Kick-off: automatic doner slicing machine

Our customer equips kebab shops. Its shops are short of trained carvers, so it wants a benchtop machine that grills a doner on a vertical spit and slices it unattended. We plan 150 a year. Two fitters install it, and local technicians must be able to buy the wearing parts.

**Meat and cutting**
- Full load 60 kg, 400 mm across and 600 mm high, straight or tapering by up to 8 degrees.
- Slices from 1 to 8 mm, chosen by the staff at the machine.
- One cut over the full height in 2 s.
- If the knife head meets a bone or the spit while advancing, it may push with 100 N at most.

**Grill**
- Gas, four burners that light separately, at least 6.5 kW together.
- Natural gas at 20 mbar, through a hose with a G1/2 connection.
- The distance to the meat must be adjustable as the meat shrinks.

**Place**
- At most 900 mm wide, 1,300 mm deep and 1,150 mm high, everything in its outermost working position. Hose and cord are not counted.
- At most 110 kg without meat.
- Fully loaded, it must stand safely on a bench that is 5 degrees out of level.
- 230 V, at most 1,000 W. Enclosures for electrics to IP23.

**Hygiene and safety**
- Cleaned every night by the staff. Tray, spit, and the guards and guides around the knife come off without tools; the knife itself may need them. The rest of the knife head is washed in place.
- Pressing stop, or removing the knife's guard, must stop all driven motion. Nothing may restart without a deliberate reset.

Processes and suppliers are open.

## Design

## What the brief loads

The spit carries 60 kg, or 590 N. I take 50 N as the push of a cut; at the meat's 200 mm radius that asks 10 N m of the spit. A 600 mm stroke in 2 s needs well over 300 mm/s, so I design for 600. At 150 machines a year I avoid moulds and castings: laser-cut and bent sheet, sawn bar and tube, turned and milled pieces, and bought drives.

## A dry cabinet beside a hot, greasy bay

All drives except the knife's stand in a cabinet 240 mm wide, left of the spit. One arm comes out through a vertical slot, with the knife in front of the meat and the grill behind it.

The spit motor could sit directly under the spit. Motor and gearbox are 175 mm long, though, and the tray needs 100 mm; together that exceeds the 241 mm between bench and meat. So the motor stays in the cabinet and a belt runs through a sheet duct to the hub.

For tapered meat I could tilt the knife. Moving lift and feed together follows the same line without another joint in the greasy zone. The knife points 14 degrees upward, so its lowest edge leads. On an 8 degree taper the blade screw clears the cut face by about 2 mm.

The lift carries the feed. The other way round, the 931 mm mast would ride on a slide; here its foot is dowelled to the floor and its top is held at the lid.

## Lift

A screw of 5 mm lead would turn at 7,200 rpm for 600 mm/s. A toothed belt on a 20-tooth pulley moves 100 mm a turn, so the servo runs at 1,800 rpm through a 5:1 gearbox. It gives 1.27 × 5 × 0.9 / 0.0159 = 359 N; I rate the lift at 355 N. Carriage, arm and head weigh an estimated 15 kg, or 147 N. A brake holds them without power, and a resistor takes the energy of the down stroke.

With the arm drawn out, its 75 N acts at most 0.5 m in front of the mast. Over lift blocks 80 mm apart, that makes 75 × 0.5 / 0.08 = 470 N on each. The head also hangs about 0.3 m to one side, which adds at most 280 N on each at right angles to that.

The travel is 650 mm. The edge rises 48 mm above a full load. Over the meat plate, two buffers on posts stop the lift with the hood still 4.8 mm clear.

## Feed that sets the slice, and gives way

A shoe riding on the meat would collect fat. A laser distance sensor scans the surface instead, and a ball screw places the edge. It reaches from 260 to 20 mm from the spit's axis. The stepper gives 2π × 0.4 × 0.9 / 0.005 = 450 N, far too much for a collision.

So two springs sit between ball nut and saddle. They hold the saddle on a hard stop with 60 N and reach 84 N after 16 mm; a switch stops the feed after about 12 mm. While the meat pushes back with less than 60 N, the stop, not the springs, sets the position. Stiffer springs that start at 31 N would yield by about 7 mm to a cut of 50 N and spoil the slice. So each spring is long and soft: 15 coils of 1.1 mm wire give 0.77 N/mm, and 78 mm of free length is squeezed to 39 mm. At the end of the float it is 23 mm long, still 4 mm from solid. A steel gauge bar behind the edge limits the bite where meat bulges; it slides to suit slices of 0.5 to 10 mm.

## Arm and knife head

The arm is stainless tube, 30 × 2.5 mm. The knife stands 380 mm beside it, so 75 N twists its root with 29 N m at most. A key in the saddle takes this at about 30 MPa on its side.

A 120 W motor drives the blade directly at 2,000 rpm, giving 0.57 N m. The spindle runs in two sealed 6001 bearings. The 130 mm blade is 420 stainless, laser-cut, hardened and ground. The head box is 1.5 mm sheet, welded tight, with a gasketed end cover. Hood, gauge and slice deflector are held by knurled knobs and nuts.

## Spit and hub

The spit is a 12 mm square bar in a square socket, steadied at the top by a sleeve lifted by hand. With 50 N at the middle of 700 mm, bending is 50 × 700 / 4 / 288 = 30 MPa. The lower of two 6005 bearings carries the meat; the upper floats. A 10:1 gearbox and 2:1 belt could give 36 N m, but the drive is held to 10 N m, 14 at peak, to spare the belt.

## Grill

Four 1.9 kW burners at 152 mm pitch follow the meat's height. The case is 1 mm stainless sheet on a 2 mm floor and slides 170 mm on two 12 mm shafts, from 160 to 330 mm from the spit; a knob clamps it. Hinged wings close in the sides. Each gas valve has its own thermocouple.

## Keeping it upright

The meat stands 73 mm outside the line between the front foot and the right-hand foot. It pulls with 64 kg × 9.81 × 0.073 = 46 N m, and the drawn-out arm adds at most 7.5 × 9.81 × 0.28 = 21 N m. Cabinet and chassis, an estimated 63 kg about 0.3 m behind that line, hold with 185 N m. For this one chassis rail runs forward beside the tray.

## Making the pieces

Cabinet walls, pod and tray are 304 sheet, 1.2 mm, with one bend radius. Frame tubes are sawn square and welded. Mast, carriage, saddle and feed motor plate are 6061 aluminium, sawn or cut from plate, then drilled; all but the mast are also milled. Hub, shaft, spindle and arm spigot are turned from stainless steel, the spindle housing from aluminium. The slider that seals the slot is acetal, milled from plate. Motors, guides, belts, bearings, valves and burners are catalogue parts.

## Cables and the stop circuit

Seven cables reach the carriage in a cable chain; three continue inside the arm. The stop button and a coded switch that senses the hood act on a two-channel relay. It brakes lift and knife at once and tells the controller to stop feed and spit. After 0.5 s it drops two contactors and closes the lift brake.

## Assembly and service

Chassis and cabinet are welded first, then hub, spit drive and electrics go in. The mast is built complete on a bench and enters through the open left side. Bellows, arm, knife head, cover, grill and tray follow. Later, the cover on the left gives access to every drive but the knife's. To change the spit belt, the hub's cap and a cover under the duct come off as well.

## Check against the brief

- **Load:** met on size: 400 mm across turns 15 mm clear of the cabinet, and 600 mm of height ends 73 mm under the top sleeve. Strength is worked out for the spit; the duct and its posts are to be tested under 60 kg. The edge stops 17 mm above the plate, and a core remains. At least 4 % is left to cut by hand, and probably more, since gauge bar and arm reach lower than the edge and must stay clear of the stump; to be tested.
- **Taper and slices:** taper met by geometry; slices of 1 to 8 mm, chosen at the touchscreen, met if a cut pushes back with no more than the assumed 50 N, and evenness to be tested. On a bench 5 degrees out of level the arm's weight takes 75 × sin 5° = 7 N off the springs' 60 N, which leaves 53 N on the stop. That is only 3 N to spare, so the 50 N must be measured on meat before the springs are ordered.
- **Cut time:** 600 / 600 = 1 s, plus ramps and a creep over the last 11 mm; to be tested with real meat.
- **Collision:** 84 N, plus rail friction and up to 7 N from a tilted bench, if the feed stops within the last 4 mm of the springs' travel; to be tested. The arm's own 7.5 kg sit ahead of the springs, so their blow at up to 100 mm/s comes on top; how slowly the edge must approach has to be worked out. Only the feed yields. Downward, the lift can push with 550 N plus the 147 N of weight. Keeping hands out is missed: it takes a screen round the knife's path, switched into the stop circuit and locked until lift and knife stand still. Its shape and lock, and what it adds to width, depth, mass and tipping, have to be worked out.
- **Grill:** 7.6 kW against 6.5 kW, a tap for each burner, G1/2 and adjustable distance, met. The top burner ends 37 mm below the top of a full load.
- **Size:** 785 × 1,133 × 1,034 mm with wing open, arm out and the lift at its top, met without the screen, which may add 115 mm in width and 167 mm in depth.
- **Mass:** estimated at 84 to 96 kg without the screen; to be weighed. At 42 kg or more each, two fitters can't safely lift it by hand: a lifting aid, or which parts come off first, has to be worked out.
- **Stability:** stands when level without the screen; the 5 degree tilt is to be tested with it.
- **Supply:** 288 W for knife and steppers, 60 W control and 213 W lift make 561 W, about 660 W with losses. Met at rated load. Missed if all peaks coincide: 480 W for knife and steppers, 60 W control and 550 × 0.6 = 330 W lift make 870 W, about 1,020 W with losses. The lift's peak limit must come down, or the controller must keep the peaks apart; short peaks are to be measured.
- **IP23:** to be tested.
- **Cleaning:** removal without tools is met; only the blade needs spanners. The screen must lift off by hand too. That the head box stays dry when washed is to be tested.
- **Wearing parts:** met with a dealers' stock. Belts, bearings, shaft seals and burners are catalogue parts; blade, slot slider, bellows and end gasket come only from us, so we give local dealers a stock of these four before the first delivery.
- **Stop and reset:** provided; stopping times are to be tested. Shutting the gas is missed: the stop does not do it, so staff must turn off the taps. The gas inlet needs a valve that closes without power: at once at the stop button, but with a delay when screen or hood is open, or fetching meat would put the burners out. It may reopen only after the thermocouples have let all four burner valves close. Its place clear of the heat and its cable to the sliding grill have to be worked out, and so does the circuit, since stop button and hood switch now act in series on one relay.

The model below still lacks the screen and gas valve, and I won't release it without them.

design.py (build123d, millimetres) builds the pieces and their assembly, and ends with product, the parts list, where each made piece names the folder of its shop programs. Its other words: bodies: what moves as one, the first standing still; joins: how the copies of a body hold; joints: a tree, each at 0 in the pose drawn; stops: copies that meet at the end of a range; couples: gears, screws, belts and cables; springs: their two ends; cables: drawn only; order: each copy with the way it comes from, and how far; show: about six seconds of the product at work; slings: cloth or cord fast to two bodies; carries: the load of its use; yearly: how many are made in a year; spec: the ratings, loads, sizes and flows of such a product; drives: what moves each axis; tools: tool points with their payload; unit: two parts of one bought reducer or screw. Part 1 of 6:

FILE: design.py
"""Automatic doner slicing robot: gas, four burners, for 60 kg of meat, 400 across and 600 high."""
from functools import cache
from math import atan2, cos, degrees, hypot, radians, sin, sqrt, tan

from build123d import *
from build123d.topology import SkipClean


# ------------------------------------------------------------------ sizes
# The spit stands on the z axis. Each group has a frame of its own, set out below the sizes.
SKIN, SKIN_R = 1.2, 1.5  # sheet of cabinet, pod and tray, and its inside bend radius
PITCH = {3: 0.5, 4: 0.7, 5: 0.8, 6: 1.0, 8: 1.25}  # ISO 261 coarse threads
CLEAR = {3: 3.4, 4: 4.5, 5: 5.5, 6: 6.6, 8: 9.0}  # ISO 273 clearance holes
COUNTERBORE = {3: 6.5, 4: 8.0, 5: 10.0, 6: 11.0}
LEAD_IN = 0.5  # chamfer at the mouth of each bore that fits
CLINCH = {3: 4.2, 4: 5.4, 5: 6.4, 6: 8.7}  # holes for clinch nuts
STANDOFF_HOLE, SMALL_STANDOFF_HOLE = 7.1, 4.2  # for M4 or M5, and for M3 standoffs
STUD_FLANGE, STUD_FLANGE_H, STUD_PLAY = 1.5, 0.8, 2  # weld studs, ISO 13918: flange and its hole, over the thread's diameter
BEARING_FIT, BEARING_PLAY = 0.01, 0.02  # interference on k5 shafts and in K7 seats; play in H7 seats
KEY_W, KEY_H, KEY_DEPTH, KEY_ROOM = 8, 7, 4, 0.3  # DIN 6885, for shafts of 25
CORD, GLAND_DEPTH, GLAND_W = 1.5, 1.2, 2  # O-rings and their grooves

# Cabinet: origin at its front left bottom corner
CAB_X, CAB_Y, CAB_Z = -455, 16, 42
CAB_W, CAB_D, CAB_H = 240, 620, 948
FLOOR_T, LID_T = 3, 2
WALL_Z0, WALL_Z1 = FLOOR_T, CAB_H - LID_T
COVER_LAND, COVER_GAP, COVER_RIM, LID_EAVE = 26, 2, 10, 10  # flanges and sills make a frame behind the service cover, and the lid overhangs it
FOAM_W, FOAM_T, FOAM_INSET, COVER_STANDOFF_L = 10, 4, 15, 4  # the cover's gasket; standoffs stop its squeeze at 30 %
COVER_X = SKIN - COVER_STANDOFF_L
FLANGE_SCREWS = [(y, 37 + 175 * k) for y in (COVER_RIM, CAB_D - COVER_RIM) for k in range(6)]
SILL_COVER_YS, SILL_FOOT, SILL_TAB, SILL_SCREWS = (-150, 0, 150), 16, 8, [(36, y) for y in (-240, -80, 80, 240)]  # from the cabinet's middle
COVER_SCREWS = FLANGE_SCREWS + [(CAB_D / 2 + y, z) for z in (WALL_Z0 + COVER_RIM, WALL_Z1 - COVER_RIM) for y in SILL_COVER_YS]
SILL_HOLES = [(x, CAB_D / 2 + y) for x, y in SILL_SCREWS]
POST, POST_WALL, POST_YS = 20, 2, (13, 89)  # inner frame behind duct and top arm
POST_X, POST_SLEEVE_D = CAB_W - SKIN - POST / 2, 10
DUCT_BOLTS = [(y, z) for y in POST_YS for z in (62, 140)]
PAD_BOLTS = [(y, z) for y in POST_YS for z in (883, 928)]
BADGE_SCREWS = [(x, 904) for x in (132, 214)]
WALL_SCREW = (35, 648)  # in the right wall
PAD_T, PAD_RIM, DUCT_FLANGE_T = 8, 10, 5
BELT_WINDOW = (26, 76, 86, 110)
FAN_AT, FAN_PITCH = (120, 860), 105  # 120 mm fan, high in the rear wall
FAN_HOOD_W, FAN_HOOD_D, FAN_HOOD_Z0, FAN_HOOD_Z1 = 130, 35, -90, 66  # from the fan's axis
FILTER_AT, SWITCH_AT = (450, 130), (60, 330)  # on the service cover and on the rear wall
GLAND_AT, EARTH_AT, COVER_EARTH_AT = (205, 60), (130, 60), (570, 60)
POD_W, POD_Y, POD_SIDE, POD_BACK, POD_Z0, POD_H = 120, 200, 50, 95, 560, 210
SCREEN_AT, STOP_AT, RESET_AT = (-POD_W / 2, POD_Z0 + 135), (-80, POD_Z0 + 35), (-32, POD_Z0 + 35)
SCREEN_W, SCREEN_H, SCREEN_SCREWS = 78, 104, [(u, v) for u in (-46, 46) for v in (-59, 59)]  # 4.3 inch panel
TRUNKING_YS, TRUNKING_Z, TRUNKING_W, TRUNKING_H, TRUNKING_FOOT = (288, 550), 640, 26, 10, 10  # for the pod's cables
BUTTON_HOLE, SWITCH_HOLE = 22.3, 30.5  # IEC 60947-5-1, 22 and 30 mm

# Chassis
TUBE, TUBE_WALL = 30, 1.5
TUBE_Z = CAB_Z - TUBE / 2
RAIL_XS = (CAB_X + TUBE / 2, CAB_X + CAB_W - TUBE / 2)
BAY_X1, BAY_Y0, BAY_Y1 = 165, 250, 535
BAY_L, BAY_D = BAY_X1 - TUBE - CAB_X - CAB_W, BAY_Y1 - BAY_Y0
BAY_TIE_YS = (BAY_Y0 + TUBE / 2, BAY_Y1 - TUBE / 2)
FOOT_INSET = 30
RAIL_Y0S = (CAB_Y, -180)  # the middle rail runs on beside the tray, to stand in front of the meat
RUNNER_XS, RUNNER_Y0, RUNNER_T = (-150, 110), -160, 4

# Bellows slot
ARM_X, ARM_Z = 75, 203  # the arm's axis in the cabinet, with the lift at the bottom
LIFT_TRAVEL, FEED_OUT, FEED_IN = 650, 40, 200
SLOT_W, SLOT_END = 40, 28
GUIDE_LIP, GUIDE_WEB, GUIDE_FOOT, GUIDE_DEPTH, GUIDE_Z0 = 21, 31, 49, 18, 112
GUIDE_SCREW_X, GUIDE_SCREW_ZS = 41, [160 + 185 * k for k in range(5)]
BELLOWS_W, BELLOWS_Y0, BELLOWS_Y1, PLEATS, PLEAT_DEPTH = 57, -16.3, -3, 38, 12
STRIP_L, STRIP_W, STRIP_T, STRIP_Y = 52, 11, 3, -9.5  # clamps a bellows' last fold
STRIP_SCREWS = [(x, STRIP_Y) for x in (-18, 18)]
SLIDER_W, SLIDER_H, SLIDER_T, SLIDER_GAP = 58, 42, 15, 0.5
TONGUE_T, TONGUE_L, TONGUE_ROOM, BACKING_T = 1, 12, 0.8, 2  # each bellows' tongue is squeezed by a fifth between slider and backing plate
SLIDER_LAND = SLIDER_H / 2 - TONGUE_L - 0.5
SLIDER_SCREWS = [(x, z) for x in (-15, 15) for z in (-15, 15)]

# Lift, in the cabinet's frame
MAST_X, MAST_T, MAST_Y, MAST_W, MAST_FOOT_T = 140, 25, 170, 60, 10
MAST_SHIM_T = 2
MAST_Z0, MAST_Z1 = FLOOR_T + MAST_FOOT_T, WALL_Z1 - MAST_SHIM_T
MAST_END_HOLES = [(MAST_X + MAST_T / 2, MAST_Y + y) for y in (-21, 21)]
MAST_FOOT_SCREWS, MAST_DOWELS = [(182, 150), (198, 205), (182, 220)], [(198, 160), (198, 236)]
RAIL_PITCH = 60
LIFT_RAIL_Z0, LIFT_RAIL_L = 76, 844  # HGR20
LIFT_RAIL_ZS = [LIFT_RAIL_Z0 + 32 + RAIL_PITCH * k for k in range(14)]
LIFT_BLOCK_ZS, LIFT_BLOCK_L = (-70, 10), 77.5  # HGH20CA, from the arm's axis
LIFT_BLOCK_HOLES = [(y, z) for y in (-16, 16) for z in (-18, 18)]
LIFT_SENSORS = [(MAST_Y + 18, 134), (MAST_Y + 18, 880)]  # they find the blocks' steel bodies 12 before the plate buffers and the top one; from there the lift only creeps
BELT_PITCH, BELT_W, BELT_T = 5, 15, 2.1  # HTD 5M
LIFT_TEETH, LIFT_PULLEY_D, LIFT_RATIO = 20, 30.8, 5
BELT_X, BELT_Y, PULLEY_Z, IDLER_Z = MAST_X + MAST_T / 2, 222, 50, 915
IDLER_PLATE_T, IDLER_PLATE_TOP, IDLER_SCREW_ZS = 10, 25, (855, 871)
TENSIONER_AT = (BELT_X, MAST_Y + (MAST_W + IDLER_PLATE_T) / 2)
GEAR_PLATE_T, GEAR_FACE_Y = 10, 247
GEAR_PLATE_FEET = [(BELT_X + x, GEAR_FACE_Y - GEAR_PLATE_T / 2) for x in (-25, 25)]
GEAR_L, GEAR_PILOT, GEAR_PCD = 79, 40, 52  # planetary gearbox, size 60
PILOT_PLAY, SLIP_PLAY, WIPER_PLAY = 0.04, 0.05, 1  # on the diameter
SERVO_L, SERVO_PITCH, SERVO_PILOT = 150, 49.5, 50  # 60 mm servo face, PCD 70
STEPPER_L, STEPPER_PITCH, STEPPER_PILOT = 96, 47.14, 38.1  # NEMA 23

# Carriage and feed: origin on the arm's axis in the cabinet's front face
PLATE_X, PLATE_T, PLATE_Y0, PLATE_Y1, PLATE_Z0, PLATE_Z1 = 25, 10, 11.5, 460, -116, 68
PLATE_NOTCH_W, PLATE_NOTCH_Z = 44, 54  # where the upper buffer meets it
FEED_RAIL_ZS, FEED_RAIL_Y0, FEED_RAIL_L = (42, -98), 37, 390  # HGR15
FEED_RAIL_YS = [FEED_RAIL_Y0 + 15 + RAIL_PITCH * k for k in range(7)]
FEED_BLOCK_H, FEED_BLOCK_L, FEED_BLOCK_HOLES = 28, 61.4, [(y, z) for y in (-13, 13) for z in (-13, 13)]  # HGH15CA
FEED_BLOCK_YS = (0, 65)  # from the middle of the saddle's body
SADDLE_Y, SADDLE_L, SADDLE_BACK, SADDLE_WING, SADDLE_GRIP = 120, 60, -28, 16, 7.5
SADDLE_BODY = (-79, 23, 22)  # bottom, top, side toward the plate
SADDLE_WING_END = FEED_BLOCK_YS[1] + SADDLE_L / 2
SCREW_Z, SCREW_LEAD, NUT_D, NUT_PCD, NUT_PLATE_T = -48, 5, 28, 38, 8  # ball screw 16 x 5
FREE_END_Y, FIXED_END_Y, SUPPORT_PITCH = 22, 390, 46  # BF12 and BK12
SUPPORT_SCREWS = [(y, SCREW_Z + z) for y in (FREE_END_Y + 10, FIXED_END_Y + 6, FIXED_END_Y + 19) for z in (-SUPPORT_PITCH / 2, SUPPORT_PITCH / 2)]
FEED_SENSOR = (58, 14)  # home is with the knife drawn out, clear of the meat
FEED_PLATE_T, FEED_PLATE_ZS = 8, (SCREW_Z - 38, SCREW_Z + 38)
NOSE_T, NOSE_SCREW_ZS = 3, (-12, 12)
BELT_BLOCK_T, BELT_BLOCK_Z = 25, -40
BELT_SCREWS = [(BELT_Y + y, BELT_BLOCK_Z + z) for y in (-12, 12) for z in (-12, 12)]
COMB_Y, COMB_PITCH, COMB_SCREW, COMB_Z, WALL_COMB_Z = 277, 7, 27, 10, 600  # strain reliefs at both ends of the cable chain
COMB_W, COMB_L, COMB_H, COMB_CABLES = 62, 16, 16, (3.5, 3.5, 6, 3.5, 3.5, 4, 5)
CHAIN_W, CHAIN_H, CHAIN_INSIDE, CHAIN_PITCH, CHAIN_TONGUE_T = 61, 23, (50, 17), 30, 2
CHAIN_MID, CHAIN_BEND_Z = 12, 173  # its middle over the faces that it is screwed to, and the centre of its bend with the lift at the bottom
TROUGH_W, TROUGH_D, TROUGH_T, TROUGH_Z0, TROUGH_SCREW = 71, 38, 1.5, 130, (COMB_Y, 142)
TROUGH_HOLES = [(COMB_Y - COMB_SCREW, WALL_COMB_Z), (COMB_Y + COMB_SCREW, WALL_COMB_Z), TROUGH_SCREW]
CLIP_Y, CLIP_H, CLIP_SCREW = COMB_Y - 1.5 * COMB_PITCH, 12, 21
LOOP_Y, LOOP_R = 365, 34  # the arm's four cables roll in a loop between a clip on the carriage and the saddle
ARM_CABLES = {  # diameter, place in the combs, x in the loop, x and z at the saddle
    "float": (3.5, -3, -12, (SADDLE_BACK - 3.5, 0)), "laser": (3.5, -2, -6, (-3, 2.6)), "knife": (6, -1, 0, (0, -3.3)), "hood": (3.5, 0, 6, (3, 2.6))}
SADDLE_CLIP_SCREW = (24, 9)  # holds the float switch's cable on the saddle's back
CLIP_SCREWS = [(PLATE_X + PLATE_T / 2, CLIP_Y + y) for y in (-CLIP_SCREW, CLIP_SCREW)]

# Float: two springs hold the saddle against the nut plate with 60 N. It stays on that stop during a cut, so that the feed's position alone sets the slice.
# A head that runs into something gives way, with 84 N at most
FLOAT_TRAVEL, FLOAT_PINS, FLOAT_SWITCH = 16, [(13, 24), (-13, -24)], (18, SCREW_Z)  # the pins from the screw's axis
FLOAT_PIN_D, FLOAT_PIN_L = 6, 50  # shoulder screws, ISO 7379
FLOAT_BUSH_BORE = FLOAT_PIN_D + 1  # the rails guide the saddle; the pins only carry the springs and keep the nut from turning
FLOAT_BUSH_D, FLOAT_FLOOR, FLOAT_POCKET_D, FLOAT_FLANGE_T, FLOAT_SEAT_T = 9, 8, 13, 1, 2
SPRING_D, SPRING_WIRE, SPRING_COILS, SPRING_FREE = 12, 1.1, 15, 78
SPRING_Z0, SPRING_Z1 = FLOAT_FLOOR + FLOAT_FLANGE_T, FLOAT_PIN_L - FLOAT_SEAT_T

# End stops of lift and feed: buffers in line with the travel, with 11 mm of rail or more beyond them
BUFFER_D, BUFFER_H = 16, 15
STOP_L, STOP_W, STOP_T, STOP_REACH, STOP_SCREW = 45, 32, 16, 36, 10
LIFT_STOP_ZS = (ARM_Z + PLATE_Z0 - BUFFER_H, ARM_Z + LIFT_TRAVEL + PLATE_NOTCH_Z + BUFFER_H)
FEED_STOP_YS = (SADDLE_Y - FEED_OUT - SADDLE_L / 2 - BUFFER_H, SADDLE_Y + FEED_IN + SADDLE_WING_END + BUFFER_H)
LIFT_STOP_SCREWS = [(MAST_Y + y, z + end * STOP_T / 2) for z, end in zip(LIFT_STOP_ZS, (-1, 1)) for y in (-STOP_SCREW, STOP_SCREW)]
FEED_STOP_SCREWS = [(y + end * STOP_T / 2, FEED_RAIL_ZS[1] + z) for y, end in zip(FEED_STOP_YS, (-1, 1)) for z in (-STOP_SCREW, STOP_SCREW)]

# The lift goes right down only with the knife drawn out. From a feed of 42 on, two buffers on posts lie under the saddle and stop the lift at PLATE_STOP,
# where the head is still 4.8 clear of the meat plate
PLATE_STOP, PLATE_BUFFERS = 18, [(64, 265), (64, 345)]
STROKE_END = PLATE_STOP + 1

# Arm, gauge and knife head. The head's origin is on the cross tube's axis; its y is the knife's axis, nose up
ARM_D, ARM_WALL, ELBOW_R, CROSS_Y, STUB_X = 30, 2.5, 45, -275, 145
SPIGOT_D, SPIGOT_BORE, SPIGOT_L, SPIGOT_COLLAR, SPIGOT_PILOT_L, SPIGOT_PITCH, ARM_KEY_L = 25, 14, 70, 12, 6, 1.5, 32
ARM_L = CAB_Y + SADDLE_Y - SADDLE_L / 2 - SPIGOT_COLLAR - CROSS_Y - ELBOW_R
HEAD_TILT, HOOD_Z = 14, 58
KNIFE_Z = 46  # the motor lies close over the cross tube, so that the edge cuts down to 17 over the meat plate
HEAD_T, BOX_W, BOX_Z0, BOX_Z1, BOX_END = 1.5, 84, 4, 96, 142.5
END_FRAME_T, END_Z0, END_Z1, END_BORE, END_LINTEL = 3, -32, 63, 62, 52
END_SCREWS = [(-34, 55.5), (34, 55.5), (-24, -23), (24, -23)]
GASKET_T, GASKET_GAP = 1.5, 1.25  # free and squeezed
PAN_SCREW = (-128, 13.5)
FACE_Y, FACE_T, FACE_R = ARM_D / 2, 3, 4
HOOD_R, HOOD_Y0, HOOD_Y1, HOOD_Z0, HOOD_NOTCH_R, HOOD_CORNER = 71, -93, 56, -2, 18, (8, 24)
HOOD_KNOB, GUARD_Z0, GUARD_R = (45, 39), 24, 52
RIB_R, RIB_PLAY = 63, 0.4
HOOD_SWITCH, GROMMET_AT = (-45, 17), (-74, 28)  # in the box's right and left wall
DEFLECTOR_R, DEFLECTOR_T, DEFLECTOR_Z0, DEFLECTOR_AT = 12, 1, 6, (35.5, 13)
CHEEK_T, CHEEK_NECK, CHEEK_STUDS, CHEEK_RIM = 3, (18, 28), [(-34, 44), (-4, 44)], 10  # its neck passes between cross tube and ear
BLADE_D, BLADE_T, BLADE_Y, BLADE_BORE, BLADE_BEVEL = 130, 2, 50, 16, 8  # as large as the hood takes
DRIVE_PIN_R, DRIVE_HOLE, SPANNER = 11.5, 3.3, 27
MOTOR_D, MOTOR_L, MOTOR_Y, MOTOR_PCD = 57, 80, -38, 44
NOSE_D, REAR_BEARING_Y, FRONT_BEARING_Y, SEAL_Y = 34, -3, 20, 31  # 6001 bearings
CIRCLIP_Y, CIRCLIP_D, CIRCLIP_W = FRONT_BEARING_Y + 8, 29.4, 1.3  # DIN 472, 28
NOSE_R, NOSE_RING_Y, NOSE_GROOVE_D = (NOSE_D - SLIP_PLAY) / 2, FACE_Y + (LEAD_IN + FACE_T) / 2, NOSE_D - 2 * GLAND_DEPTH  # a pilot in the face plate's H7 bore
LASER_AT, LASER_DIP = (-54, -30, 30), 18  # from the cross tube; it looks down over the tube and under the blade, beside the path of the slices
LASER_HOLES, VISOR_L = [(-16, -6), (16, -6)], 10
LASER_W, LASER_L, LASER_H = 20, 44, 25
GAUGE_FLANGE_T, GAUGE_T, GAUGE_KNOB_YS = 6, 5, (-22, 22)
# The feed sets the slice, from the laser's scan of the meat and the thickness chosen at the screen. The gauge is set 1 wider and runs clear of the meat;
# it is a guard that limits the bite where the meat bulges.
SLICE, SLICE_MIN, SLICE_MAX, CONE_LEAD = 3, 0.5, 10, 0.5  # a cone of 10 degrees stands CONE_LEAD further off at the bar than at the edge
GAUGE_RANGE = [SLICE - SLICE_MAX, SLICE - SLICE_MIN + CONE_LEAD]
GAUGE_BAR_W, GAUGE_BAR_H, GAUGE_BAR_L, GAUGE_BEVEL = 12, 8, 222, 5.5
GAUGE_BAR_AT = (51, -9)  # its lower front corner, 4 behind the edge and only 3 under it

# Spit, hub and top arm
MEAT_PLATE_D, MEAT_PLATE_T, MEAT_PLATE_Z = 310, 3, 238
SPIT, SPIT_Z0, SPIT_TAPER_Z, SPIT_Z1, SPIT_TIP_D = 12, 200, 890, 929, 9.9
COLLAR_D, COLLAR_T, PLATE_PIN_Y, PLATE_SLOT_L = 120, 5, -16, 13  # the collar that carries the plate and its pin
DUCT_ANGLE, DUCT_W, DUCT_T, DUCT_Z0, DUCT_Z1 = 17, 70, 2, 123, 165
DUCT_END, DUCT_FLOOR_END, BELT_COVER_TOP = -21, -105, 159
BELT_COVER_SCREWS = [(x, 153) for x in (-90, -45)]
HUB_D, HUB_BORE, HUB_Z0, HUB_Z1 = 78, 62, 122, 169
HUB_SEAT_D, HUB_SHAFT_R = 47 + BEARING_PLAY, (25 + BEARING_FIT) / 2
CAP_Z0, CAP_FLOOR_Z, LOWER_BEARING_Z, UPPER_BEARING_Z = 113, 116, 118, 150  # two 6005; the lower one carries the meat
HUB_SHOULDER_Z = UPPER_BEARING_Z + 12 + 0.6  # the upper one floats under it
HUB_PCD = (HUB_D + HUB_BORE) / 2
HUB_SCREWS, HUB_DOWEL = [(HUB_PCD / 2 * cos(radians(a)), HUB_PCD / 2 * sin(radians(a))) for a in (-100, -35, 35, 100)], (HUB_PCD / 2, 0)
HUB_NOTCH_W, HUB_NOTCH_Z, CROSS_PIN_Z, KEY_L = HUB_BORE - 0.4, 149.5, 186, 16
SOCKET_SQUARE, SOCKET_PILOT, SOCKET_DEPTH, FUNNEL_D, SPIT_POINT_D, DRAIN_D = SPIT + 0.7, SPIT + 1, 22, 26, 6, 5
SPIT_BELT_Z, SPIT_CENTRES, SPIT_RATIO = 140, 292, 10
HUB_TEETH, HUB_PULLEY_D, PINION_TEETH, PINION_D = 36, 56.2, 18, 27.5
SHELF_T, SHELF_Z, SHELF_W, SHELF_ENDS, SPIT_PLATE_T = 3, 158, 100, (-48, 26), 4
SHELF_SCREWS = [(x, y) for x in (-28, 12) for y in (-38, 38)]
TOP_ANGLE, TOP_TUBE, TOP_WALL, TOP_Z, TOP_END, TOP_CAP_T = 19, 25, 3, 967.5, -31, 3
EYE_D, EYE_T, EYE_Z, HOLDER_BORE, SLEEVE_L, HOLDER_LIFT = 30, 4, 957, 16, 43, 25  # the bore is reamed to H7 after welding
SLEEVE_D = HOLDER_BORE - 0.1
LINER_BORE, LINER_D, LINER_L = 10, 12, 15  # plain bush
HOLDER_RING_Z, HOLDER_GROOVE_D = -9, 18.4  # an O-ring in the bush keeps the sleeve where it is left

# Grill: origin in the middle of its front bottom edge
GRILL_Y, GRILL_Z, GRILL_FORWARD, GRILL_BACK = 180, 195, 20, 150
GRILL_X, GRILL_D, GRILL_H, GRILL_T, GRILL_FLOOR_T, SKIRT = 172, 190, 671, 1, 2, 26
STRIP_X, RECESS, CORNER = 142, 30, 62
SEAM_X = STRIP_X + 0.7  # where the sides meet the burner panel
BURNER_PITCH, BURNER_W, BURNER_H, BURNER_D = 152, 192, 112, 40
BURNER_ZS = [97 + BURNER_PITCH * k for k in range(4)]
BURNER_STUDS, PROBE_AT, PROBE_NOTCH = [(104, -40), (-104, 40)], (103, 30), 9
LEDGE_ZS = [z + BURNER_PITCH / 2 for z in BURNER_ZS[:-1]]
LEDGE_FRONT, LEDGE_SCREW_XS, LIP_REACH = 5, (-68, 68), 69
MESH_W, MESH_H, MESH_RISE, MESH_T, MESH_PITCH = 220, 128, 13, 0.6, 7
CORNER_SCREWS = [(-33, 60 + 184 * k) for k in range(4)]
STRAP_ZS, STRAP_XS, STRAP_W = (225, 450), (-160, 100), 50
VALVE_DEPTH, MANIFOLD_X, MANIFOLD, MANIFOLD_WALL, MANIFOLD_Z1, INLET_Z = 28, 30.5, 25, 2.5, 580, 45
MANIFOLD_FOOT_T, MANIFOLD_FOOT_SCREWS = 4, [(-25, 9), (25, -9)]
MANIFOLD_Z0 = GRILL_FLOOR_T + MANIFOLD_FOOT_T
VALVE_PORT, VALVE_HOLE, VALVE_STRAP_T = 8, 13, 3  # each valve is clamped to the manifold over its port
VALVE_SCREWS = [(0, -VALVE_DEPTH + z) for z in (-15.5, 15.5)]
HANDLE_Y, HANDLE_Z, HANDLE_PITCH = 42, 82, 94
PIVOT_X, PIVOT_Y, WING_Z, WING_HALF, WING_SWING = 157, -14, 328.5, 302, 25
WING_INNER, WING_OUTER, WING_KINK, WING_CUT, LUG_T, LUG_W = 80, 70, 18, 64, 3, 14
WING_HEEL = 62  # from the pivot to the notch that passes over the meat plate, with the grill forward and the wing turned in
WING_SET = {-1: 9, 1: 0}
PIVOT_SPACER_L, BRACKET_T, BRACKET_SCREW_Z = 20, 3, 12
BRACKET_ZS = (WING_Z - WING_HALF - 0.5 - PIVOT_SPACER_L - BRACKET_T, WING_Z + WING_HALF + 0.5 + PIVOT_SPACER_L)
SHAFT_X, SHAFT_Z, SHAFT_D = 80, 150, 12
CARRIER_X, CARRIER_Y, CARRIER_T, CARRIER_H = 140, 150, 4, 25
SHAFT_L = BAY_Y1 - TUBE - CARRIER_Y - 2 * CARRIER_T
UPRIGHT_X, UPRIGHT_L = CARRIER_X - CARRIER_T - TUBE / 2, 120
UPRIGHTS = [(x, y) for y in BAY_TIE_YS for x in (-UPRIGHT_X, UPRIGHT_X)]
BLOCK_W, BLOCK_L, BLOCK_H, BLOCK_YS, BLOCK_SCREW_XS = 40, 42, 60, (46, 138), (-12, 12)
BUSH_D, BUSH_L, PLUNGER_Y, KEEPER_Z = 21, 30, 15, SHAFT_Z - GRILL_Z + 15  # LMS12UU
CLAMP_Y, CLAMP_T, CLAMP_WEB, CLAMP_SLIT, CLAMP_PLAY = 82, 16, 4, 4, 0.08  # locks the slide on the right shaft
LOCK_Z, LOCK_SLEEVE_D, LOCK_SLEEVE_WALL, LOCK_SLEEVE_L, GRILL_KNOB_L = -19, 10, 1.5, 73, 110  # its knob stands on the right skirt, under the handle

# Tray
TRAY_X0, TRAY_X1, TRAY_Y0, TRAY_Y1, TRAY_Z = -190, 205, -245, 240, 12
TRAY_FRONT, TRAY_FLARE, TRAY_REAR = 71, 70, 88
INSERT_W, INSERT_H, INSERT_SEAM = 389, 22.8, -7.5
SIEVE_D, SIEVE_PITCH, SIEVE_ROW, FINGER_R = 9, 24, 22, 22
SLOTTED_X0, SLOTTED_SLOT_Y = 22, -74

# Electrics: the panel's x runs toward the front, its y up, its z into the cabinet
PANEL_Y, PANEL_W, PANEL_V0, PANEL_V1, PANEL_T, PANEL_GAP = 465, 280, 120, 860, 3, 10
PANEL_SCREWS = [(u, v) for u in (-128, 128) for v in (PANEL_V0 + 12, 478, 773)]
DIN_L, DIN_H, DIN_PITCH = 130, 7.5, 104  # IEC 60715, 35 x 7.5
DIN_RAILS = [(-66, 190), (66, 190), (-62, 718)]
DIN_UNITS = {  # u, v, width, height, depth
    "Mains terminals": (-102, 190, 40, 60, 45), "Breaker": (-60, 190, 36, 86, 70), "Contactor": (-18, 190, 36, 80, 75),
    "Second contactor": (21, 190, 36, 80, 75), "Safety relay": (53, 190, 22.5, 96, 82), "Control supply": (94, 190, 52.5, 90, 55),
    "Controller": (-50, 718, 100, 90, 70), "Drive fuses": (-114, 718, 25, 70, 55)}
PANEL_UNITS = {
    "Servo drive": (-108, 370, 56, 150, 88), "Drive supply": (31, 370, 218, 105, 63),
    "Spit drive": (90, 565, 75, 110, 34), "Feed drive": (0, 565, 75, 110, 34), "Knife drive": (-90, 565, 75, 110, 34)}
RESISTOR_AT, RESISTOR_L, RESISTOR_W, RESISTOR_H = (-50, 835), 115, 40, 20  # the lift's braking resistor, over the wiring and next to the fan
RESISTOR_BODY_L, RESISTOR_HOLES, RESISTOR_LEAD = 85, [(-50, 0), (50, 0)], (12, 10)
BOARD_AT, BOARD_W, BOARD_H, BOARD_T, BOARD_GAP = (66, 718), 110, 80, 1.6, 9
BOARD_HOLES = [(u, v) for u in (-50, 50) for v in (-35, 35)]
BOARD_PORTS = {"supply": (-36, -31), "brake": (-9, -31), "servo": (6, -31), "safety": (21, -31), "fan": (37, -31), "controller": (-46, 0),
               "lift low": (-36, 31), "lift home": (-18, 31), "feed home": (0, 31), "float": (18, 31), "laser": (36, 31)}

# ------------------------------------------------------------------ frames
X, Y, Z = Vector(1, 0, 0), Vector(0, 1, 0), Vector(0, 0, 1)
CUT = Mode.SUBTRACT


def at(point, way=Z, across=None):
    """A place whose z points along way."""
    return Location(Plane(origin=point, z_dir=way, x_dir=across or (Y if abs(way.X) > 0.5 else X)))


CABINET = Pos(CAB_X, CAB_Y, CAB_Z)
COVER = CABINET * Pos(COVER_X, 0, 0)
SILLS = [CABINET * Pos(0, CAB_D / 2, WALL_Z0), CABINET * Pos(0, CAB_D / 2, WALL_Z1) * Rot(180, 0, 0)]
LIFT = CABINET * Pos(ARM_X, 0, ARM_Z)
SADDLE = LIFT * Pos(0, SADDLE_Y, 0)
SPIGOT = SADDLE * at((0, -SADDLE_L / 2, 0), Y, Z)
FLOATS = [SADDLE * at((x, SADDLE_L / 2, SCREW_Z + z), -Y) for x, z in FLOAT_PINS]
LIFT_STOPS = [CABINET * at((MAST_X, MAST_Y, z), way, -X) for z, way in zip(LIFT_STOP_ZS, (Z, -Z))]
FEED_STOPS = [LIFT * at((PLATE_X, y, FEED_RAIL_ZS[1]), way, -X) for y, way in zip(FEED_STOP_YS, (Y, -Y))]
FEED_AXIS = LIFT * at((0, 0, SCREW_Z), Y)
LIFT_GEAR = CABINET * at((BELT_X, GEAR_FACE_Y, PULLEY_Z), -Y)
IDLER = CABINET * at((BELT_X, BELT_Y, IDLER_Z), Y)
CROSS = Pos(0, CROSS_Y, CAB_Z + ARM_Z)
HEAD = CROSS * Rot(HEAD_TILT, 0, 0)
KNIFE = HEAD * at((0, 0, KNIFE_Z), Y)
LASER = CROSS * Pos(*LASER_AT) * Rot(-LASER_DIP, 0, 0)
DUCT = Rot(0, 0, -DUCT_ANGLE)
SHELF = DUCT * Pos(-SPIT_CENTRES, 0, SHELF_Z)
SPIT_GEAR = SHELF * at((0, 0, SPIT_PLATE_T), -Z)
TOP_ARM = Rot(0, 0, -TOP_ANGLE)
GRILL = Pos(0, GRILL_Y, GRILL_Z)
CORNER_FACE = at((GRILL_X - CORNER / 2, GRILL_D - CORNER / 2, 0), (X + Y).normalized(), (Y - X).normalized())  # x toward the rear, y up, z outward
MANIFOLD_AXIS = GRILL * CORNER_FACE * Pos(MANIFOLD_X, 0, -VALVE_DEPTH)
VALVES = [GRILL * CORNER_FACE * Pos(0, z, 0) for z in BURNER_ZS]
BURNERS = [GRILL * Pos(0, 0, z) for z in BURNER_ZS]
PIVOTS = {side: GRILL * Pos(side * PIVOT_X, PIVOT_Y, WING_Z) for side in (-1, 1)}
WINGS = {side: PIVOTS[side] * Rot(0, 0, side * WING_SET[side]) for side in (-1, 1)}
PIVOT_ENDS = [PIVOTS[side] * at((0, 0, end * WING_HALF), end * Z) for side in (-1, 1) for end in (-1, 1)]  # on the lug's outer face
BLOCKS = [GRILL * Pos(x, y, 0) * Rot(0, 0, turn) for x in (-SHAFT_X, SHAFT_X) for y, turn in zip(BLOCK_YS, (180, 0))]
CLAMP = GRILL * Pos(SHAFT_X, CLAMP_Y, 0)
TRAY = Pos((TRAY_X0 + TRAY_X1) / 2, 0, TRAY_Z)
PANEL = CABINET * at((CAB_W - PANEL_GAP - PANEL_T, PANEL_Y, 0), -X, -Y)
FEET = [Pos(x, y, CAB_Z - TUBE) for x, y0 in zip(RAIL_XS, RAIL_Y0S) for y in (y0 + FOOT_INSET, CAB_Y + CAB_D - FOOT_INSET)]
FEET += [Pos(BAY_X1 - TUBE / 2, y, CAB_Z - TUBE) for y in (BAY_Y0 + FOOT_INSET, BAY_Y1 - FOOT_INSET)]


# ------------------------------------------------------------------ features, used inside BuildPart
def square(pitch, u=0, v=0):
    """Four holes on a square."""
    return [(u + a * pitch / 2, v + b * pitch / 2) for a in (-1, 1) for b in (-1, 1)]


def on(axis, level, u, v):
    """The point (u, v) of the plane across an axis: y and z across X, x and z across Y, x and y across Z."""
    return Vector(level, u, v) if axis.X else Vector(u, level, v) if axis.Y else Vector(u, v, level)


def across(axis, level):
    """The sketch plane across an axis."""
    return Plane.YZ.offset(level) if axis.X else Plane.XZ.offset(-level) if axis.Y else Plane.XY.offset(level)


def prism(sketch, axis, start, end, mode=Mode.ADD):
    """A sketch extruded along an axis."""
    extrude(across(axis, start) * sketch, amount=end - start, dir=axis, mode=mode)


def outline(points, r=0):
    """A polygon; a corner is rounded by its third number, or by r."""
    with BuildSketch() as sketch:
        with BuildLine():
            Polyline([p[:2] for p in points], close=True)
        make_face()
        for u, v, *own in points:
            if radius := (own or [r])[0]:
                fillet(sketch.vertices().sort_by_distance((u, v, 0))[0], radius)
    return sketch.sketch


def rectangle(u0, u1, v0, v1, r=0):
    return outline([(u0, v0), (u1, v0), (u1, v1), (u0, v1)], r)


def block(x0, x1, y0, y1, z0, z1, mode=Mode.ADD):
    with Locations(((x0 + x1) / 2, (y0 + y1) / 2, (z0 + z1) / 2)):
        Box(abs(x1 - x0), abs(y1 - y0), abs(z1 - z0), mode=mode)


def rounds(d, axis, start, end, points=((0, 0),), mode=Mode.ADD):
    """Cylinders along an axis."""
    with Locations(*[at(on(axis, (start + end) / 2, *p), axis) for p in points]):
        Cylinder(d / 2, abs(end - start), mode=mode)


def holes(d, axis, start, end, points=((0, 0),)):
    rounds(d, axis, start, end, points, CUT)


def lead_in(d, axis, face, inward, point=(0, 0)):
    """The chamfer at a bore's mouth; inward is 1 or -1 along the axis."""
    with Locations(at(on(axis, face, *point), axis * inward)):
        Cone(d / 2 + LEAD_IN, d / 2, LEAD_IN, align=(Align.CENTER, Align.CENTER, Align.MIN), mode=CUT)


def blind_holes(d, axis, face, depth, points):
    """Holes from a face that end in the drill's point; depth is signed along the axis."""
    holes(d, axis, face, face + depth, points)
    with Locations(*[at(on(axis, face + depth, *p), axis if depth > 0 else -axis) for p in points]):
        Cone(d / 2, 0, d / 2 / tan(radians(59)), align=(Align.CENTER, Align.CENTER, Align.MIN), mode=CUT)


def blind_taps(d, axis, face, depth, points):
    """Tapped holes from a face; the tap drill goes three pitches deeper."""
    holes(d, axis, face, face + depth, points)
    blind_holes(d - PITCH[d], axis, face, depth + (3 if depth > 0 else -3) * PITCH[d], points)


def slots(length, w, axis, start, end, points, turn=0):
    """Slots, length between the centres of their ends."""
    with BuildSketch() as sketch:
        with Locations(*points):
            SlotCenterToCenter(length, w, rotation=turn)
    prism(sketch.sketch, axis, start, end, CUT)


def turned(profile, mode=Mode.ADD):
    """A profile of (radius, z) revolved about Z."""
    revolve(Plane.XZ * outline(profile), Axis.Z, mode=mode)


def folded(points, t, r):
    """The section of a bent sheet. points follow one face, the metal lies to their left, r is the inside radius."""
    line = [Vector(*p) for p in points]
    lefts = [Z.cross(b - a).normalized() for a, b in zip(line, line[1:])]
    shifts = [lefts[0], *((a + b) / (1 + a.dot(b)) for a, b in zip(lefts, lefts[1:])), lefts[-1]]
    turns = [None, *(a.cross(b).Z > 0 for a, b in zip(lefts, lefts[1:])), None]
    face = [(p.X, p.Y, 0 if left is None else r + t * left) for p, left in zip(line, turns)]
    back = [((p + s * t).X, (p + s * t).Y, 0 if left is None else r + t * (not left)) for p, s, left in zip(line, shifts, turns)]
    return outline(face + back[::-1])


def square_tube(size, wall, axis, start, end):
    prism(rectangle(-size / 2, size / 2, -size / 2, size / 2, 2 * wall if wall < 2.2 else 4), axis, start, end)
    prism(rectangle(wall - size / 2, size / 2 - wall, wall - size / 2, size / 2 - wall, wall if wall < 2.2 else 4 - wall), axis, start, end, CUT)


def hexagon(af, z0, z1, mode=Mode.ADD):
    with BuildSketch() as sketch:
        RegularPolygon(af / 2, 6, major_radius=False)
    prism(sketch.sketch, Z, z0, z1, mode)


def sector(r0, r1, a0, a1):
    """A piece of a ring between two angles."""
    with BuildSketch() as sketch:
        with BuildLine():
            inner, outer = (CenterArc((0, 0), r, a0, a1 - a0) for r in (r0, r1))
            Line(inner @ 0, outer @ 0)
            Line(inner @ 1, outer @ 1)
        make_face()
    return sketch.sketch


GEAR_HOLES = square(GEAR_PCD / sqrt(2))
NUT_HOLES = square(NUT_PCD / sqrt(2))
MOTOR_HOLES = square(MOTOR_PCD / sqrt(2))


# ------------------------------------------------------------------ chassis
def chassis_rail(length):
    with BuildPart() as rail:
        square_tube(TUBE, TUBE_WALL, Y, 0, length)
        holes(11, Z, -TUBE / 2, 0, [(0, FOOT_INSET), (0, length - FOOT_INSET)])  # M8 rivet nuts
    return rail.part


def make_long_rail():
    return chassis_rail(CAB_D)


def make_middle_rail():
    return chassis_rail(CAB_Y + CAB_D - RAIL_Y0S[1])


def make_side_rail():
    return chassis_rail(BAY_D)


def make_cabinet_tie():
    with BuildPart() as tie:
        square_tube(TUBE, TUBE_WALL, X, 0, CAB_W - 2 * TUBE)
    return tie.part


def make_bay_tie():
    with BuildPart() as tie:
        square_tube(TUBE, TUBE_WALL, X, 0, BAY_L)
    return tie.part


def make_upright():
    with BuildPart() as upright:
        square_tube(TUBE, TUBE_WALL, Z, 0, UPRIGHT_L)
    return upright.part


def make_tray_runner():
    with BuildPart() as runner:
        block(-TUBE / 2, TUBE / 2, 0, BAY_Y0 + TUBE - RUNNER_Y0, -RUNNER_T, 0)
    return runner.part


def make_drip_sheet():
    """Closes the chassis under the grill."""
    with BuildPart() as sheet:
        prism(rectangle(CAB_X + CAB_W + 2, BAY_X1 - 3, 3, BAY_D - 3, 3), Z, 0, SKIN)
        for x in (-UPRIGHT_X, UPRIGHT_X):
            for y0, y1 in ((-5, TUBE + 4), (BAY_D - TUBE - 4, BAY_D + 5)):
                prism(rectangle(x - TUBE / 2 - 4, x + TUBE / 2 + 4, y0, y1, 2), Z, 0, SKIN, CUT)
    return sheet.part


def make_carrier_side():
    with BuildPart() as side:
        block(-CARRIER_T / 2, CARRIER_T / 2, 0, BAY_Y1 - CARRIER_Y, -CARRIER_H / 2, CARRIER_H / 2)
    return side.part


def make_carrier_bar():
    with BuildPart() as bar:
        block(CARRIER_T - CARRIER_X, CARRIER_X - CARRIER_T, 0, CARRIER_T, -CARRIER_H / 2, CARRIER_H / 2)
        holes(CLEAR[5], Y, 0, CARRIER_T, [(-SHAFT_X, 0), (SHAFT_X, 0)])
    return bar.part


def make_grill_shaft():
    with BuildPart() as shaft:
        rounds(SHAFT_D, Y, 0, SHAFT_L)
        blind_taps(5, Y, 0, 12, [(0, 0)])
        blind_taps(5, Y, SHAFT_L, -12, [(0, 0)])
    return shaft.part


# ------------------------------------------------------------------ cabinet
def make_cabinet_floor():
    with BuildPart() as floor:
        prism(rectangle(0, CAB_W, 0, CAB_D, 3), Z, 0, FLOOR_T)
        holes(CLINCH[6], Z, 0, FLOOR_T, MAST_FOOT_SCREWS)
        holes(5, Z, 0, FLOOR_T, MAST_DOWELS)
        holes(CLEAR[6], Z, 0, FLOOR_T, PLATE_BUFFERS)
        holes(CLEAR[4], Z, 0, FLOOR_T, SILL_HOLES)
    return floor.part


def make_cabinet_shell():
    """Front, right wall and rear in one piece, with the arm's slot and the fan's guard."""
    with BuildPart() as shell:
        plan = [(SKIN, COVER_LAND), (SKIN, 0), (CAB_W, 0), (CAB_W, CAB_D), (SKIN, CAB_D), (SKIN, CAB_D - COVER_LAND)]
        prism(folded(plan, SKIN, SKIN_R), Z, WALL_Z0, WALL_Z1)
        prism(rectangle(ARM_X - SLOT_W / 2, ARM_X + SLOT_W / 2, ARM_Z - SLOT_END, ARM_Z + LIFT_TRAVEL + SLOT_END, 4), Y, 0, SKIN, CUT)
        holes(CLINCH[4], Y, 0, SKIN, [(ARM_X + side * GUIDE_SCREW_X, z) for side in (-1, 1) for z in GUIDE_SCREW_ZS] + BADGE_SCREWS)
        holes(STANDOFF_HOLE, X, SKIN, 2 * SKIN, FLANGE_SCREWS)
        right, rear = (CAB_W - SKIN, CAB_W), (CAB_D - SKIN, CAB_D)
        holes(CLEAR[6], X, *right, DUCT_BOLTS)
        holes(6 + STUD_PLAY, X, *right, PAD_BOLTS)
        prism(rectangle(*BELT_WINDOW, 4), X, *right, CUT)
        holes(STANDOFF_HOLE, X, *right, [(PANEL_Y - u, v) for u, v in PANEL_SCREWS] + TROUGH_HOLES)
        holes(CLINCH[3], X, *right, [WALL_SCREW])
        holes(CLINCH[4], Y, *rear, square(FAN_PITCH, *FAN_AT))
        holes(20.3, Y, *rear, [GLAND_AT])
        holes(SWITCH_HOLE, Y, *rear, [SWITCH_AT])
        with BuildSketch() as guard:
            with Locations(FAN_AT):
                for r in (22, 31, 40, 49):
                    for a in (0, 90, 180, 270):
                        add(sector(r, r + 6, a + 5, a + 85))
        prism(guard.sketch, Y, *rear, CUT)
    return shell.part


def make_cabinet_lid():
    """Its eave sheds water outside the service cover."""
    with BuildPart() as lid:
        prism(outline([(0, 0), (CAB_W, 0), (CAB_W, CAB_D), (-LID_EAVE, CAB_D), (-LID_EAVE, LID_EAVE)], 3), Z, 0, LID_T)
        holes(CLEAR[4], Z, 0, LID_T, SILL_HOLES)
        holes(CLEAR[6], Z, 0, LID_T, MAST_END_HOLES)
        holes(CLEAR[5], Z, 0, LID_T, [TENSIONER_AT])
    return lid.part


def make_post():
    bolts = [(0, z) for y, z in DUCT_BOLTS + PAD_BOLTS if y == POST_YS[0]]
    with BuildPart() as post:
        square_tube(POST, POST_WALL, Z, WALL_Z0, WALL_Z1)
        holes(CLEAR[6], X, 0, POST / 2, bolts)
        holes(POST_SLEEVE_D, X, -POST / 2, 0, bolts)
    return post.part


def make_post_sleeve():
    """Keeps a bolt from crushing the post."""
    with BuildPart() as sleeve:
        turned(POST_SLEEVE)
    return sleeve.part


def make_service_cover():
    """The whole left wall. It starts under the lid's eave and runs down past the floor's edge, so that water drips off outside."""
    with BuildPart() as cover:
        prism(rectangle(COVER_GAP, CAB_D - COVER_GAP, -COVER_GAP, WALL_Z1 - COVER_GAP, 3), X, 0, SKIN)
        holes(CLEAR[4], X, 0, SKIN, COVER_SCREWS)
        prism(rectangle(POD_Y + 8, POD_Y + POD_BACK - 10, POD_Z0 + 10, POD_Z0 + POD_H - 10, 8), X, 0, SKIN, CUT)
        holes(100, X, 0, SKIN, [FILTER_AT])
        holes(CLINCH[4], X, 0, SKIN, square(FAN_PITCH, *FILTER_AT))
    return cover.part


def make_sill():
    """One on the floor and one under the lid complete the gasket's land. They are bedded in sealant and screwed on once the mast is in."""
    half = CAB_D / 2 - COVER_LAND - 0.2
    with BuildPart() as sill:
        prism(folded([(SKIN, COVER_LAND), (SKIN, 0), (SILL_FOOT, 0)], SKIN, SKIN_R), Y, -half, half)
        for x, y in SILL_SCREWS:
            prism(outline([(SILL_FOOT, y - SILL_TAB), (x + SILL_TAB, y - SILL_TAB, 4), (x + SILL_TAB, y + SILL_TAB, 4), (SILL_FOOT, y + SILL_TAB)]), Z, 0, SKIN)
        holes(CLINCH[4], Z, 0, SKIN, SILL_SCREWS)
        holes(STANDOFF_HOLE, X, SKIN, 2 * SKIN, [(y, COVER_RIM) for y in SILL_COVER_YS])
    return sill.part


def make_fan_hood():
    """Welded over the fan's guard, with its corners closed."""
    x, relief = FAN_HOOD_W / 2, SKIN + SKIN_R + 1
    with BuildPart() as hood:
        prism(folded([(x, 0), (x, FAN_HOOD_D), (-x, FAN_HOOD_D), (-x, 0)], SKIN, SKIN_R), Z, FAN_HOOD_Z0, FAN_HOOD_Z1 - relief)
        prism(folded([(FAN_HOOD_D, 0), (FAN_HOOD_D, FAN_HOOD_Z1), (0, FAN_HOOD_Z1)], SKIN, SKIN_R), X, relief - x, x - relief)
        block(-x, x, 0, FAN_HOOD_D - relief, FAN_HOOD_Z1 - SKIN, FAN_HOOD_Z1)
        for side in (-1, 1):
            block(side * (x - SKIN), side * x, 0, FAN_HOOD_D - relief, FAN_HOOD_Z1 - relief, FAN_HOOD_Z1 - SKIN - 0.5)
    return hood.part


def make_trunking():
    """Spot welded inside the service cover."""
    z, foot, top = TRUNKING_W / 2, TRUNKING_W / 2 + TRUNKING_FOOT, TRUNKING_H
    with BuildPart() as trunking:
        prism(folded([(0, foot), (0, z), (top, z), (top, -z), (0, -z), (0, -foot)], SKIN, SKIN_R), Y, *TRUNKING_YS)
    return trunking.part


def make_chain_trough():
    """Guides the cable chain's fixed run, and parts it from the panel's wiring."""
    y = TROUGH_W / 2
    with BuildPart() as trough:
        prism(folded([(-TROUGH_D, -y), (0, -y), (0, y), (-TROUGH_D, y)], TROUGH_T, TROUGH_T), Z, TROUGH_Z0, WALL_COMB_Z + COMB_L)
        holes(CLEAR[4], X, -TROUGH_T, 0, [(at_y - COMB_Y, z) for at_y, z in TROUGH_HOLES])
    return trough.part


POD_SLOPE = (POD_W - SKIN, POD_BACK - POD_SIDE)


def make_pod():
    with BuildPart() as pod:
        prism(folded([(-POD_W, POD_SIDE), (-POD_W, 0), (0, 0)], SKIN, SKIN_R), Z, 0, POD_H)
        u, v = SCREEN_AT[0], SCREEN_AT[1] - POD_Z0
        prism(rectangle(u - SCREEN_W / 2, u + SCREEN_W / 2, v - SCREEN_H / 2, v + SCREEN_H / 2, 2), Y, 0, SKIN, CUT)
        holes(CLINCH[4], Y, 0, SKIN, [(u + du, v + dv) for du, dv in SCREEN_SCREWS])
        holes(BUTTON_HOLE, Y, 0, SKIN, [(x, z - POD_Z0) for x, z in (STOP_AT, RESET_AT)])
    return pod.part

def make_pod_back():
    with BuildPart() as back:
        block(0, hypot(*POD_SLOPE), 0, SKIN, 0, POD_H)
    return back.part


def make_pod_cap():
    with BuildPart() as cap:
        prism(outline([(0, POD_BACK + SKIN), (-POD_W, POD_SIDE + SKIN, 3), (-POD_W, 0, 3), (0, 0)]), Z, 0, SKIN)
    return cap.part


def make_bellows_guide():
    """One of the two Z strips that hold the bellows; the other is the same, upside down."""
    half = (CAB_H - GUIDE_Z0) / 2
    with BuildPart() as guide:
        prism(folded([(GUIDE_LIP, -GUIDE_DEPTH), (GUIDE_WEB, -GUIDE_DEPTH), (GUIDE_WEB, -SKIN), (GUIDE_FOOT, -SKIN)], SKIN, SKIN_R), Z, -half, half)
        holes(CLEAR[4], Y, -SKIN, 0, [(GUIDE_SCREW_X, z - GUIDE_Z0 - half) for z in GUIDE_SCREW_ZS])
    return guide.part


def make_bellows_end():
    with BuildPart() as end:
        prism(folded([(BELLOWS_Y0, 0), (0, 0), (0, 20)], SKIN, SKIN_R), X, -BELLOWS_W / 2, BELLOWS_W / 2)
        holes(CLEAR[3], Z, 0, SKIN, STRIP_SCREWS)
    return end.part


def make_bellows_strip():
    """Lies in a bellows' last fold and clamps it to the bellows end."""
    with BuildPart() as strip:
        prism(rectangle(-STRIP_L / 2, STRIP_L / 2, STRIP_Y - STRIP_W / 2, STRIP_Y + STRIP_W / 2, 2), Z, 0, STRIP_T)
        holes(3, Z, 0, STRIP_T, STRIP_SCREWS)
    return strip.part


def make_slider():
    """Rides in the bellows guides, and is centred on the arm before its screws are tightened.

    Two steps in its back take the bellows' tongues; the land between them comes down hard on the backing plate.
    """
    with BuildPart() as slider:
        prism(rectangle(-SLIDER_W / 2, SLIDER_W / 2, -SLIDER_H / 2, SLIDER_H / 2, 2), Y, -SLIDER_T, 0)
        for end in (-1, 1):
            block(-SLIDER_W / 2, SLIDER_W / 2, -TONGUE_ROOM, 0, end * SLIDER_LAND, end * SLIDER_H / 2, CUT)
        holes(ARM_D + WIPER_PLAY, Y, -SLIDER_T, 0)
        lead_in(ARM_D + WIPER_PLAY, Y, -SLIDER_T, 1)
        holes(CLEAR[3], Y, -SLIDER_T, 0, SLIDER_SCREWS)
        holes(COUNTERBORE[3], Y, -SLIDER_T, 5 - SLIDER_T, SLIDER_SCREWS)
    return slider.part


def make_backing_plate():
    """Runs in the cabinet's slot, and backs the bellows' tongues across its whole width."""
    with BuildPart() as plate:
        prism(rectangle(1 - SLOT_W / 2, SLOT_W / 2 - 1, -SLIDER_H / 2, SLIDER_H / 2, 3), Y, 0, BACKING_T)
        holes(ARM_D + 3, Y, 0, BACKING_T)
        holes(CLEAR[3], Y, 0, BACKING_T, SLIDER_SCREWS)
    return plate.part


def make_panel():
    with BuildPart() as panel:
        prism(rectangle(-PANEL_W / 2, PANEL_W / 2, PANEL_V0, PANEL_V1, 5), Z, -PANEL_T, 0)
        holes(CLEAR[5], Z, -PANEL_T, 0, PANEL_SCREWS)
        holes(CLINCH[4], Z, -PANEL_T, 0, DIN_SCREWS + UNIT_SCREWS)
        holes(SMALL_STANDOFF_HOLE, Z, -PANEL_T, 0, [(BOARD_AT[0] + u, BOARD_AT[1] + v) for u, v in BOARD_HOLES])
    return panel.part


def unit_ears(w, h):
    """Where the two fixing screws of a drive or supply stand, from its middle."""
    return [(side * (w / 2 - 6), side * (h / 2 + 6)) for side in (-1, 1)]


DIN_SCREWS = [(u + side * DIN_PITCH / 2, v) for u, v in DIN_RAILS for side in (-1, 1)]
UNIT_SCREWS = [(u + du, v + dv) for u, v, w, h, _ in PANEL_UNITS.values() for du, dv in unit_ears(w, h)]
UNIT_SCREWS += [(RESISTOR_AT[0] + du, RESISTOR_AT[1] + dv) for du, dv in RESISTOR_HOLES]


def make_interface_board():
    """Fuses the 24 V control rail, switches the lift brake and the fan, and gathers the sensors and the safety relay's state for the controller."""
    with BuildPart() as board:
        block(-BOARD_W / 2, BOARD_W / 2, -BOARD_H / 2, BOARD_H / 2, 0, BOARD_T)
        holes(3.2, Z, 0, BOARD_T, BOARD_HOLES)
    return board.part


# ------------------------------------------------------------------ lift
def make_mast():
    with BuildPart() as mast:
        block(MAST_X, MAST_X + MAST_T, MAST_Y - MAST_W / 2, MAST_Y + MAST_W / 2, MAST_Z0, MAST_Z1)
        blind_taps(5, X, MAST_X, 14, [(MAST_Y, z) for z in LIFT_RAIL_ZS])
        blind_taps(6, X, MAST_X, 17, LIFT_STOP_SCREWS)
        holes(8, X, MAST_X, MAST_X + MAST_T, LIFT_SENSORS)  # M8 x 1
        blind_taps(5, Y, MAST_Y + MAST_W / 2, -12, [(BELT_X, z) for z in IDLER_SCREW_ZS])
        blind_taps(6, Z, MAST_Z0, 16, MAST_END_HOLES)
        blind_taps(6, Z, MAST_Z1, -16, MAST_END_HOLES)
    return mast.part


def make_mast_foot():
    with BuildPart() as foot:
        prism(rectangle(BELT_X - 34, BELT_X + 56, MAST_Y - MAST_W / 2 - 4, GEAR_FACE_Y + 3, 5), Z, 0, MAST_FOOT_T)
        holes(CLEAR[6], Z, 0, MAST_FOOT_T, MAST_FOOT_SCREWS + MAST_END_HOLES)
        holes(COUNTERBORE[6], Z, 0, 6.5, MAST_END_HOLES)
        holes(5, Z, 0, MAST_FOOT_T, MAST_DOWELS)
        holes(CLEAR[5], Z, 0, MAST_FOOT_T, GEAR_PLATE_FEET)
        holes(COUNTERBORE[5], Z, 0, 5.5, GEAR_PLATE_FEET)
    return foot.part


def make_mast_shim():
    """Slid in between mast and lid; it is also cut 1 and 3 thick, and the one that fills the gap is taken."""
    with BuildPart() as shim:
        prism(rectangle(MAST_X, MAST_X + MAST_T, MAST_Y - MAST_W / 2, MAST_Y + MAST_W / 2, 2), Z, 0, MAST_SHIM_T)
        slots(MAST_T, CLEAR[6], Z, 0, MAST_SHIM_T, [(x + MAST_T / 2, y) for x, y in MAST_END_HOLES])
    return shim.part


def make_stop_block():
    """Stands on mast or carriage, and carries a buffer on its face z = 0."""
    with BuildPart() as stop:
        block(0, STOP_L, -STOP_W / 2, STOP_W / 2, -STOP_T, 0)
        holes(CLEAR[6], X, 0, STOP_L, [(y, -STOP_T / 2) for y in (-STOP_SCREW, STOP_SCREW)])
        holes(6, Z, -STOP_T, 0, [(STOP_REACH, 0)])
    return stop.part


def make_gearbox_plate():
    """Origin on the gearbox's face; y is up."""
    bottom = MAST_Z0 - PULLEY_Z
    with BuildPart() as plate:
        prism(outline([(-32, bottom), (32, bottom), (32, 32, 8), (-32, 32, 8)]), Z, 0, GEAR_PLATE_T)
        holes(GEAR_PILOT + PILOT_PLAY, Z, 0, GEAR_PLATE_T)
        lead_in(GEAR_PILOT + PILOT_PLAY, Z, 0, 1)
        holes(CLEAR[5], Z, 0, GEAR_PLATE_T, GEAR_HOLES)
        blind_taps(5, Y, bottom, 10, [(x - BELT_X, GEAR_PLATE_T / 2) for x, _ in GEAR_PLATE_FEET])
    return plate.part


def make_idler_plate():
    """A screw through the lid draws it up its slots to tension the lift belt, and holds it there."""
    with BuildPart() as plate:
        prism(rectangle(-MAST_T / 2, MAST_T / 2, IDLER_SCREW_ZS[0] - IDLER_Z - 12, IDLER_PLATE_TOP, 3), Y, 0, IDLER_PLATE_T)
        slots(6, CLEAR[5], Y, 0, IDLER_PLATE_T, [(0, z - IDLER_Z) for z in IDLER_SCREW_ZS], 90)
        holes(8, Y, 0, IDLER_PLATE_T)
        blind_taps(5, Z, IDLER_PLATE_TOP, -12, [(0, IDLER_PLATE_T / 2)])
    return plate.part


CARRIAGE_BLOCK_SCREWS = [(MAST_Y + y, z0 + z) for z0 in LIFT_BLOCK_ZS for y, z in LIFT_BLOCK_HOLES]


def make_carriage():
    """Rides on the mast and carries the whole feed axis."""
    faces = (PLATE_X, PLATE_X + PLATE_T)
    with BuildPart() as plate:
        prism(rectangle(PLATE_Y0, PLATE_Y1, PLATE_Z0, PLATE_Z1, 5), X, *faces)
        prism(rectangle(MAST_Y - PLATE_NOTCH_W / 2, MAST_Y + PLATE_NOTCH_W / 2, PLATE_NOTCH_Z, 2 * PLATE_Z1, 5), X, *faces, CUT)
        holes(4, X, *faces, [(y, z) for y in FEED_RAIL_YS for z in FEED_RAIL_ZS] + [(COMB_Y + y, COMB_Z) for y in (-COMB_SCREW, COMB_SCREW)])
        holes(6, X, *faces, SUPPORT_SCREWS + FEED_STOP_SCREWS)
        holes(8, X, *faces, [FEED_SENSOR])  # M8 x 1
        holes(CLEAR[5], X, *faces, CARRIAGE_BLOCK_SCREWS)
        holes(COUNTERBORE[5], X, PLATE_X, PLATE_X + 5.5, CARRIAGE_BLOCK_SCREWS)
        holes(CLEAR[4], X, *faces, BELT_SCREWS)
        holes(COUNTERBORE[4], X, PLATE_X, PLATE_X + 4.5, BELT_SCREWS)
        blind_taps(4, Y, PLATE_Y0, 11, [(PLATE_X + PLATE_T / 2, z) for z in NOSE_SCREW_ZS])
        blind_taps(5, Y, PLATE_Y1, -14, [(PLATE_X + PLATE_T / 2, z) for z in FEED_PLATE_ZS])
        blind_taps(4, Z, PLATE_Z1, -9, CLIP_SCREWS)
    return plate.part


def make_belt_block():
    with BuildPart() as spacer:
        block(0, BELT_BLOCK_T, -20, 20, -20, 20)
        holes(CLEAR[4], X, 0, BELT_BLOCK_T, [(y - BELT_Y, z - BELT_BLOCK_Z) for y, z in BELT_SCREWS])
    return spacer.part
